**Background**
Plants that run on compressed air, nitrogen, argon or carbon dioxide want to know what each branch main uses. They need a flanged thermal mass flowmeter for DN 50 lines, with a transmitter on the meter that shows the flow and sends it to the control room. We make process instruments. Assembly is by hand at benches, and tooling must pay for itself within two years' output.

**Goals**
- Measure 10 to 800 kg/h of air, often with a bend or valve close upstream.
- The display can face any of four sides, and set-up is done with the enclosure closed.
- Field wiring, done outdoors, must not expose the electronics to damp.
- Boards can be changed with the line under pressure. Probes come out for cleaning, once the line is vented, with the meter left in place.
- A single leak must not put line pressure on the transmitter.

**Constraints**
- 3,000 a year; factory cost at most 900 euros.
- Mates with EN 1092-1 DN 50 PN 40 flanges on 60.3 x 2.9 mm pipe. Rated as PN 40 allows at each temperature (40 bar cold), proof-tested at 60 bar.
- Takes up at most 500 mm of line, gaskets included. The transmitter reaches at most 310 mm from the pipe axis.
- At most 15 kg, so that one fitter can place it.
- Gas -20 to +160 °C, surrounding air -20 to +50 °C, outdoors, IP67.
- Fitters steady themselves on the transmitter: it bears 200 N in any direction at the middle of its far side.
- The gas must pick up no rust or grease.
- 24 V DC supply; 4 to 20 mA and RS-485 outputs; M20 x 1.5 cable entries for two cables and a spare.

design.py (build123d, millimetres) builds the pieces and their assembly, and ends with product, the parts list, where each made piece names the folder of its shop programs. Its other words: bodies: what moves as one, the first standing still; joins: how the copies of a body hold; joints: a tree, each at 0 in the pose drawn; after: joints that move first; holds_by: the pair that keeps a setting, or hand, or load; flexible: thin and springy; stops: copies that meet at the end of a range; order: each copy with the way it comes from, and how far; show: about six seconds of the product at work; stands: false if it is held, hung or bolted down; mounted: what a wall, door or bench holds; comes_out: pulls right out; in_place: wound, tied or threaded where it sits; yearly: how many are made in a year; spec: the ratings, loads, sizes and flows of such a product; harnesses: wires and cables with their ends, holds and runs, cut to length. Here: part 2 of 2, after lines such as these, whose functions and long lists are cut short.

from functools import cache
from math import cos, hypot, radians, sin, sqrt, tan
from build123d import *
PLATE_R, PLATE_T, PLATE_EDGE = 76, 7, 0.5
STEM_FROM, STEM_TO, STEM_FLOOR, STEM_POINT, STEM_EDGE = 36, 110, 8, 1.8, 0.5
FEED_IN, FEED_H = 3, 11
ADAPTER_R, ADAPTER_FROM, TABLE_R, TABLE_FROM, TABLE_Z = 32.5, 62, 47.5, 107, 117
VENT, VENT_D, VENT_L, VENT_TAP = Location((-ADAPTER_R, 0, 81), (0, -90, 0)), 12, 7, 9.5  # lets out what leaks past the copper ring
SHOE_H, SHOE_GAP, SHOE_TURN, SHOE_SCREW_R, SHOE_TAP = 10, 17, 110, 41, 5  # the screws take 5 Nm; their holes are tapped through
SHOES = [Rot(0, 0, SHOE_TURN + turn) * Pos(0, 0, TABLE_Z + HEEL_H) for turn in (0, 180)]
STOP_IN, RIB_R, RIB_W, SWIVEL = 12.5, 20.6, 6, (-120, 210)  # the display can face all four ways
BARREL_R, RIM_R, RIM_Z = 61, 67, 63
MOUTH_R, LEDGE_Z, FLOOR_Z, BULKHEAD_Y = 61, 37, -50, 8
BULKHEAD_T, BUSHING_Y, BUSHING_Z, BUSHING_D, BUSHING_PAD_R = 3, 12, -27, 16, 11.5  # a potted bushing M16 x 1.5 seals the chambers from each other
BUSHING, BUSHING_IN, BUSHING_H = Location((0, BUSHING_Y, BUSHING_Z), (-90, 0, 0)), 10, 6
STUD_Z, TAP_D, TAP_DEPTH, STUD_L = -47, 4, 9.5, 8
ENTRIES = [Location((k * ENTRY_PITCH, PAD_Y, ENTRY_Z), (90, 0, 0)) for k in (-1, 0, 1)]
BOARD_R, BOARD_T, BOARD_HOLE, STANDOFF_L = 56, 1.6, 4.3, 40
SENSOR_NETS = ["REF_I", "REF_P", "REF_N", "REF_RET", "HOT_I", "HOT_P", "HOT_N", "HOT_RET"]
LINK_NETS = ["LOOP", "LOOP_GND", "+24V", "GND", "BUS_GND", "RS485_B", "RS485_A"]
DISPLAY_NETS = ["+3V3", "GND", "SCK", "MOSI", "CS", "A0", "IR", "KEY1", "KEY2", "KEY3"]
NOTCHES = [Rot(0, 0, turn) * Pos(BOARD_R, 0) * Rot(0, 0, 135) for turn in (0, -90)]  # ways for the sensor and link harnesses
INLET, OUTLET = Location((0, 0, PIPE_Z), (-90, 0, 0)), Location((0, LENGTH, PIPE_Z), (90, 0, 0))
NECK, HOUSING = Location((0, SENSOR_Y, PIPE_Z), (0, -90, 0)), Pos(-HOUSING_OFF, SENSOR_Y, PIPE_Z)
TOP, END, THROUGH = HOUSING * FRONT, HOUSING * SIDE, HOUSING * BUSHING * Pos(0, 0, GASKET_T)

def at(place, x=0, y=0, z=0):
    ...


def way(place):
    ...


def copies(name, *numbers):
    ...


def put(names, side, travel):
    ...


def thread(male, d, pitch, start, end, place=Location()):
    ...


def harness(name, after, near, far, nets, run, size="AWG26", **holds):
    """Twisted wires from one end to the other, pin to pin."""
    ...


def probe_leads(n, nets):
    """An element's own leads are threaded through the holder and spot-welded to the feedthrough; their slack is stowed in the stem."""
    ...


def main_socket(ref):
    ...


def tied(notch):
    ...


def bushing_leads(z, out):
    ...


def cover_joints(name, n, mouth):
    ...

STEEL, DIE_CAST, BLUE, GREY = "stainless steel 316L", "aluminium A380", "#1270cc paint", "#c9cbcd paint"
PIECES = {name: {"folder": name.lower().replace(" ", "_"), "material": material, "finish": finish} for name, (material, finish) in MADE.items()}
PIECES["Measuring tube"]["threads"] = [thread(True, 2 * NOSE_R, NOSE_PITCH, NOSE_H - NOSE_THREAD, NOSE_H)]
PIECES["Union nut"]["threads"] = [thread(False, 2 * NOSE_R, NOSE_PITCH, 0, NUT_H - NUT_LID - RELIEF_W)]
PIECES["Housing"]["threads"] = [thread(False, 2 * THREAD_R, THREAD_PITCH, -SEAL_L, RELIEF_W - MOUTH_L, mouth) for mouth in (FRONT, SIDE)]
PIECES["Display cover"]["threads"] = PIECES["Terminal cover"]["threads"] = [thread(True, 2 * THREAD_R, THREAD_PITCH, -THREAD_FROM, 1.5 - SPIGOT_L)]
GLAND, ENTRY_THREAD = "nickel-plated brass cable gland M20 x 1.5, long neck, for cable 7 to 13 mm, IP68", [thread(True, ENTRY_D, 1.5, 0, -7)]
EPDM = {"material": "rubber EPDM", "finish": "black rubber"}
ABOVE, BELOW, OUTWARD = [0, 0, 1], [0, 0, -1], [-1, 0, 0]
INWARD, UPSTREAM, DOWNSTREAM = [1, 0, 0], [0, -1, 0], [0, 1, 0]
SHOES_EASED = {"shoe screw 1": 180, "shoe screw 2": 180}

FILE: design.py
PROBE_LEADS = [probe_leads(1, SENSOR_NETS[:4]), probe_leads(2, SENSOR_NETS[4:])]
# The long loop takes the twist of the swivel, and lets the transmitter be lifted far enough to undo the plug, a 200 C type.
SENSOR_HARNESS = harness("Sensor", "Shoe screw-1", main_socket("J2"),
                         {"on": "Feedthrough-1", "by": "M8 8", "after": "Union nut-1", "at": at(NECK, z=STEM_TO + FEED_H), "out": OUTWARD, "row": DOWNSTREAM}, SENSOR_NETS,
                         [52, at(HOUSING, 40, 8, 60), at(HOUSING, 48, 18, 48), "notch", 260, at(HOUSING, 47, -3, LEDGE_Z), at(HOUSING, 30, 12, 24), at(HOUSING, -30, 18, 22), at(HOUSING, -44, 4, 10), at(HOUSING, -28)],
                         "AWG28", notch=tied(NOTCHES[0]))
LINK_HARNESS = harness("Link", "Shoe screw-1", main_socket("J1"), bushing_leads(-BUSHING_IN, UPSTREAM), LINK_NETS,
                       [52, at(HOUSING, 8, -40, 60), at(HOUSING, 18, -48, 48), "notch", 115, at(HOUSING, -3, -47, LEDGE_Z), at(HOUSING, 0, -32, BUSHING_Z + 5)], notch=tied(NOTCHES[1]))
TERMINAL_HARNESS = harness("Terminals", "Shoe screw-1", bushing_leads(BUSHING_H, DOWNSTREAM), {"board": "Terminal board-1", "ref": "J3"}, LINK_NETS,
                           [95, at(HOUSING, -12, 32, BUSHING_Z), at(HOUSING, -30, 37, BUSHING_Z + 3), at(HOUSING, -12, 42, BUSHING_Z + 8)])
DISPLAY_HARNESS = harness("Display", "Standoff-1", main_socket("J3"), {"board": "Display board-1", "ref": "J1"}, DISPLAY_NETS,
                          [120, at(HOUSING, 6, -12, 62), at(HOUSING, -24, 2, 60), at(HOUSING, -8, 27, 54)])

product = {
    "name": "Flanged thermal mass flowmeter DN 50",
    "yearly": 3000,
    "pieces": {
        **PIECES,
        "Pt100": {"bought": "Pt100 wire-wound ceramic sensor element 2 x 10, class A, for self-heating to 2.5 W, with four PTFE leads",
                  "material": "ceramic", "finish": "white", "grams": 0.2},
        "LCD": {"bought": "graphic LCD module 128 x 64, SPI, LED backlight, 3.3 V 0.15 W, wide temperature type to 80 C", "material": "glass", "finish": "#cfd6d2 plastic", "grams": 22},
        "Process seal": {"bought": "flat sealing ring DIN 7603 16 x 22 x 1.5, copper, for M16", "material": "copper, annealed", "finish": "copper", "grams": 2.3},
        "Feedthrough": {"bought": "weld-in glass-to-metal feedthrough with 8-pin M8 socket, 100 bar, 200 C", "material": STEEL, "finish": "stainless steel", "grams": 6},
        "Vent plug": {"bought": "headless breather plug M12 x 1.5, hexagon socket 6, PTFE membrane IP68 that bursts at 1 bar", "material": STEEL, "finish": "stainless steel",
                      "grams": 4.5, "threads": [thread(True, VENT_D, 1.5, 0, -VENT_L)]},
        "Window": {"bought": "toughened glass disc 114.4 x 10, EN 12150, ground edges", "material": "soda-lime glass", "finish": "clear", "grams": 257},
        "Earth clamp": {"bought": "saddle earth terminal with base plate, for M4 and 6 mm2", "material": "stainless steel A4", "finish": "stainless steel", "grams": 2.8},
        "Gland": {"bought": GLAND, "material": "brass", "finish": "nickel-plated", "grams": 46, "threads": ENTRY_THREAD},
        "Gland seal": {"bought": GLAND, **EPDM, "grams": 1.5},
        "Entry gasket": {"bought": "flat sealing washer for M20, 20 x 24 x 1", **EPDM, "grams": 0.2},
        "Gland pin": {"bought": "sealing pin 13 mm for cable glands", "material": "PA6", "finish": "black plastic", "grams": 2.5},
        "Blanking plug": {"bought": "hexagon blanking plug M20 x 1.5, IP68", "material": "brass", "finish": "nickel-plated", "grams": 25, "threads": ENTRY_THREAD},
        "Line bushing": {"bought": "resin-potted line bushing M16 x 1.5, IP68, with seven AWG26 PTFE wires cast through", "material": "brass", "finish": "nickel-plated", "grams": 20,
                         "threads": [thread(True, BUSHING_D, 1.5, 0, -BUSHING_IN)]},
        "Bushing gasket": {"bought": "flat sealing washer for M16, 16 x 20 x 1", **EPDM, "grams": 0.15},
        "Cable tie": {"bought": "cable tie 3.6 x 200, nylon, 180 N", "material": "pa66", "finish": "natural white nylon", "grams": 0.8, "flexible": True},
        "Circlip": {"bought": "snap ring circlip SB 115 x 2.5 for bores", "material": "stainless spring steel", "finish": "stainless steel", "grams": 31, "flexible": True},
        "Standoff": {"bought": "brass spacer pillar M4 x 40, with stud", "material": "brass", "finish": "brass", "grams": 14.4,
                     "threads": [thread(True, TAP_D, 0.7, 0, -STUD_L), thread(False, TAP_D, 0.7, STANDOFF_L, STANDOFF_L - STUD_L)]},
        "Boss O-ring": {"bought": "ORING 54x2.5", **EPDM, "material": "rubber FKM, low-temperature type for -45 to 200 C"}, "Foot O-ring": {"bought": "ORING 54x2.5", **EPDM},
        "Cover O-ring": {"bought": "ORING 120x2.5", **EPDM}, "Window O-ring": {"bought": "ORING 92x4", **EPDM},
        **{name: {"bought": size, "material": "stainless steel A4", "finish": "stainless steel"} for name, size in {
            "Key pin": "ISO2338 3x5", "Stop pin": "ISO2338 5x20", "Neck screw": "ISO4762 M5x20", "Shoe screw": "ISO4017 M5x20", "Lock screw": "ISO4762 M4x16",
            "Bezel screw": "ISO7045 M4x10", "Board screw": "ISO7045 M4x8", "Earth screw": "ISO7045 M4x10", "Spring washer": "DIN137 M4",
            **dict.fromkeys(["Shoe washer", "Neck washer"], "conical spring washer DIN 6796 M5"), "Lock washer": "spring lock washer DIN 7980 M4"}.items()}},
    "bodies": {
        "sensor": ["Measuring tube-1"], "shoe screw 1": ["Shoe screw-1"], "shoe screw 2": ["Shoe screw-2"],
        "transmitter": [*[f"{name}-1" for name in ("Housing", "Housing label", "Foot O-ring", "Blanking plug", "Main board", "Display board", "Terminal board",
                                                   "LCD", "Bezel", "Line bushing", "Bushing gasket", "Earth clamp", "Earth screw")],
                        *copies("Gland", 1, 2), *copies("Gland seal", 1, 2), *copies("Gland pin", 1, 2), *copies("Entry gasket", 1, 2, 3),
                        *copies("Standoff", *range(1, 8)), *copies("Spring washer", *range(1, 9)), *copies("Bezel screw", 1, 2, 3, 4), *copies("Board screw", 1, 2, 3)],
        "display cover": ["Display cover-1", "Window O-ring-1", "Window-1", "Window liner-1", "Circlip-1", "Cover O-ring-1"],
        "terminal cover": ["Terminal cover-1", "Cover O-ring-2"],
        "display lock": ["Cover lock-1"], "display screw": ["Lock screw-1", "Lock washer-1"],
        "terminal lock": ["Cover lock-2"], "terminal screw": ["Lock screw-2", "Lock washer-2"]},
    "joins": [
        *[[f"Flange-{n}", "Measuring tube-1", "weld"] for n in (1, 2)],  # orbital TIG butt welds, purged with argon
        *[[name, "Probe holder-1", "weld"] for name in ("Sheath-1", "Sheath-2", "Feedthrough-1")], *[[f"Sheath tip-{n}", f"Sheath-{n}", "weld"] for n in (1, 2)],  # laser welds
        *[[f"Pt100-{n}", f"Sheath-{n}", "glue"] for n in (1, 2)],  # ceramic cement, filled under vacuum and tested before the sheath is welded in
        *[[f"Gland pin-{n}", f"Gland seal-{n}", "press"] for n in (1, 2)],  # the dome nut squeezes the seal onto the pin
        *[[f"Standoff-{n}", "Housing-1", "glue"] for n in (1, 2, 3, 4)],  # thread locker
        ["Vent plug-1", "Adapter-1", "glue"],  # its parallel thread is set flush in sealant, and doesn't strain the thin sleeve
        *[[f"Cable tie-{n}", held, "tie"] for n in (1, 2, 3, 4) for held in ("Flange-1", "Conditioner-1")],
        ["Key pin-1", "Probe holder-1", "press"], ["Stop pin-1", "Adapter-1", "press"],
        ["LCD-1", "Display board-1", "solder"], ["Housing label-1", "Housing-1", "glue"], ["Neck label-1", "Adapter-1", "glue"]],
    "joints": [{"name": "swivel", "type": "hinge", "on": "sensor", "moves": "transmitter", "at": at(NECK, z=TABLE_Z), "axis": OUTWARD, "range": list(SWIVEL),
                "after": SHOES_EASED, "holds_by": ["Clamp shoe-1", "Housing-1"]},
               *[{"name": name, "type": "screw", "on": "sensor", "moves": name, "at": at(NECK * place, SHOE_SCREW_R), "axis": OUTWARD, "pitch": 0.8,
                  "range": [0, 4680], "comes_out": True} for name, place in zip(SHOES_EASED, SHOES)],
               *cover_joints("display", 1, TOP), *cover_joints("terminal", 2, END)],
    "stops": [{"joint": "swivel", "at": end, "between": ["Housing-1", "Stop pin-1"]} for end in SWIVEL],
    "order": [
        {"put": ["Measuring tube-1"]}, put("Flange-1", UPSTREAM, 20), put("Flange-2", DOWNSTREAM, 20),
        {"group": "neck", "steps": [{"put": ["Adapter-1"]}, put("Stop pin-1", OUTWARD, 45), put("Boss O-ring-1", INWARD, 15), put("Vent plug-1", BELOW, 25)]},
        put("Insulator-1", OUTWARD, 35), put("@neck", OUTWARD, 45), put(copies("Neck washer", 1, 2, 3), OUTWARD, 40), put(copies("Neck screw", 1, 2, 3), OUTWARD, 60),
        *[{"group": f"probe {n}", "steps": [{"put": [f"Sheath-{n}"]}, put(f"Sheath tip-{n}", INWARD, 5), put(f"Pt100-{n}", OUTWARD, 40)]} for n in (1, 2)],
        {"group": "insert", "steps": [{"put": ["Probe holder-1"]}, put("Key pin-1", DOWNSTREAM, 10), put("@probe 1", INWARD, 10), put("@probe 2", INWARD, 10),
                                      put("Feedthrough-1", OUTWARD, 10)]},
        put("Process seal-1", OUTWARD, 35), put("@insert", OUTWARD, 120), put("Union nut-1", OUTWARD, 35),
        {"group": "housing", "steps": [{"put": ["Housing-1"]}, put("Foot O-ring-1", INWARD, 30), put("Bushing gasket-1", DOWNSTREAM, 90), put("Line bushing-1", DOWNSTREAM, 90)]},
        put("@housing", OUTWARD, 35),
        *[put(f"Clamp shoe-{n}", way(NECK * place * Rot(0, 90, 0)), 50) for n, place in enumerate(SHOES, 1)],
        put(copies("Shoe washer", 1, 2), OUTWARD, 5), put(copies("Shoe screw", 1, 2), OUTWARD, 21),
        put("Main board-1", ABOVE, 40), put(copies("Standoff", 1, 2, 3, 4), ABOVE, 40),
        put(copies("Standoff", 5, 6, 7), DOWNSTREAM, 75), put("Terminal board-1", DOWNSTREAM, 30),
        put(copies("Spring washer", 5, 6, 7), DOWNSTREAM, 30), put(copies("Board screw", 1, 2, 3), DOWNSTREAM, 30),
        {"group": "display", "steps": [{"put": ["Display board-1"]}, put("LCD-1", ABOVE, 10)]},
        put("@display", ABOVE, 20), put("Bezel-1", ABOVE, 20), put(copies("Spring washer", 1, 2, 3, 4), ABOVE, 20), put(copies("Bezel screw", 1, 2, 3, 4), ABOVE, 20),
        {"group": "glazed cover", "steps": [{"put": ["Display cover-1"]}, *[put(f"{name}-1", BELOW, 70) for name in ("Window O-ring", "Window", "Window liner", "Circlip", "Cover O-ring")]]},
        put("@glazed cover", ABOVE, 55), put("Cover lock-1", ABOVE, 60), put("Lock washer-1", ABOVE, 60), put("Lock screw-1", ABOVE, 65),
        {"group": "blind cover", "steps": [{"put": ["Terminal cover-1"]}, put("Cover O-ring-2", UPSTREAM, 25)]},
        put("@blind cover", DOWNSTREAM, 30), put("Cover lock-2", DOWNSTREAM, 35), put("Lock washer-2", DOWNSTREAM, 35), put("Lock screw-2", DOWNSTREAM, 40),
        put(copies("Entry gasket", 1, 2, 3), UPSTREAM, 5), put("Blanking plug-1", UPSTREAM, 15),
        *[put([f"Gland-{n}", f"Gland seal-{n}"], UPSTREAM, 15) for n in (1, 2)], put(copies("Gland pin", 1, 2), UPSTREAM, 20),
        put("Earth clamp-1", DOWNSTREAM, 35), put("Spring washer-8", DOWNSTREAM, 35), put("Earth screw-1", DOWNSTREAM, 40),
        put("Housing label-1", UPSTREAM, 40), put("Neck label-1", ABOVE, 40),
        put("Conditioner-1", UPSTREAM, 20), {"put": copies("Cable tie", 1, 2, 3, 4), "in_place": "tied"}],
    "harnesses": [*PROBE_LEADS, SENSOR_HARNESS, LINK_HARNESS, TERMINAL_HARNESS, DISPLAY_HARNESS],
    "show": [{"light": True, "seconds": 1}, {"move": SHOES_EASED, "seconds": 0.3}, {"move": {"swivel": 180}, "seconds": 1.3}, {"move": {"swivel": 0}, "seconds": 1},
             {"move": {**dict.fromkeys(SHOES_EASED, 0), "display screw": 360, "terminal screw": 360}, "seconds": 0.4},
             {"move": {"display lock": 180, "terminal lock": 180}, "seconds": 0.6}, {"move": {"display cover": 2160, "terminal cover": 2160}, "seconds": 2}],
    "stands": False, "mounted": ["Flange-1", "Flange-2"],  # bolted into the line
    "spec": {
        "volts": 24, "watts": 5, "ip": 67, "bar": 40, "range_c": [-40, 180], "meets": ["air", "N2", "Ar", "CO2"],
        "wetted": ["Measuring tube-1", "Flange-1", "Flange-2", "Conditioner-1", "Probe holder-1", *copies("Sheath", 1, 2), *copies("Sheath tip", 1, 2), "Process seal-1"],
        "mates": [["Flange-1", "PCD 125", at(INLET), UPSTREAM], ["Flange-2", "PCD 125", at(OUTLET), DOWNSTREAM], ["Conditioner-1", "PCD 125", at(INLET, z=-PLATE_T), UPSTREAM],
                  *[["Housing-1", "M20x1.5", at(HOUSING * entry), UPSTREAM] for entry in ENTRIES]],
        "loads": [{"in": "Measuring tube-1", "bar": 40}, {"on": "Housing-1", "newtons": 250, "way": BELOW, "at": at(HOUSING, -BARREL_R)}],
        "flows": [{"of": "air", "bar": 40, "in": at(INLET, z=1 - PLATE_T), "out": at(OUTLET, z=2), "bore": 8}]},  # narrowest in the holes of the conditioner
}
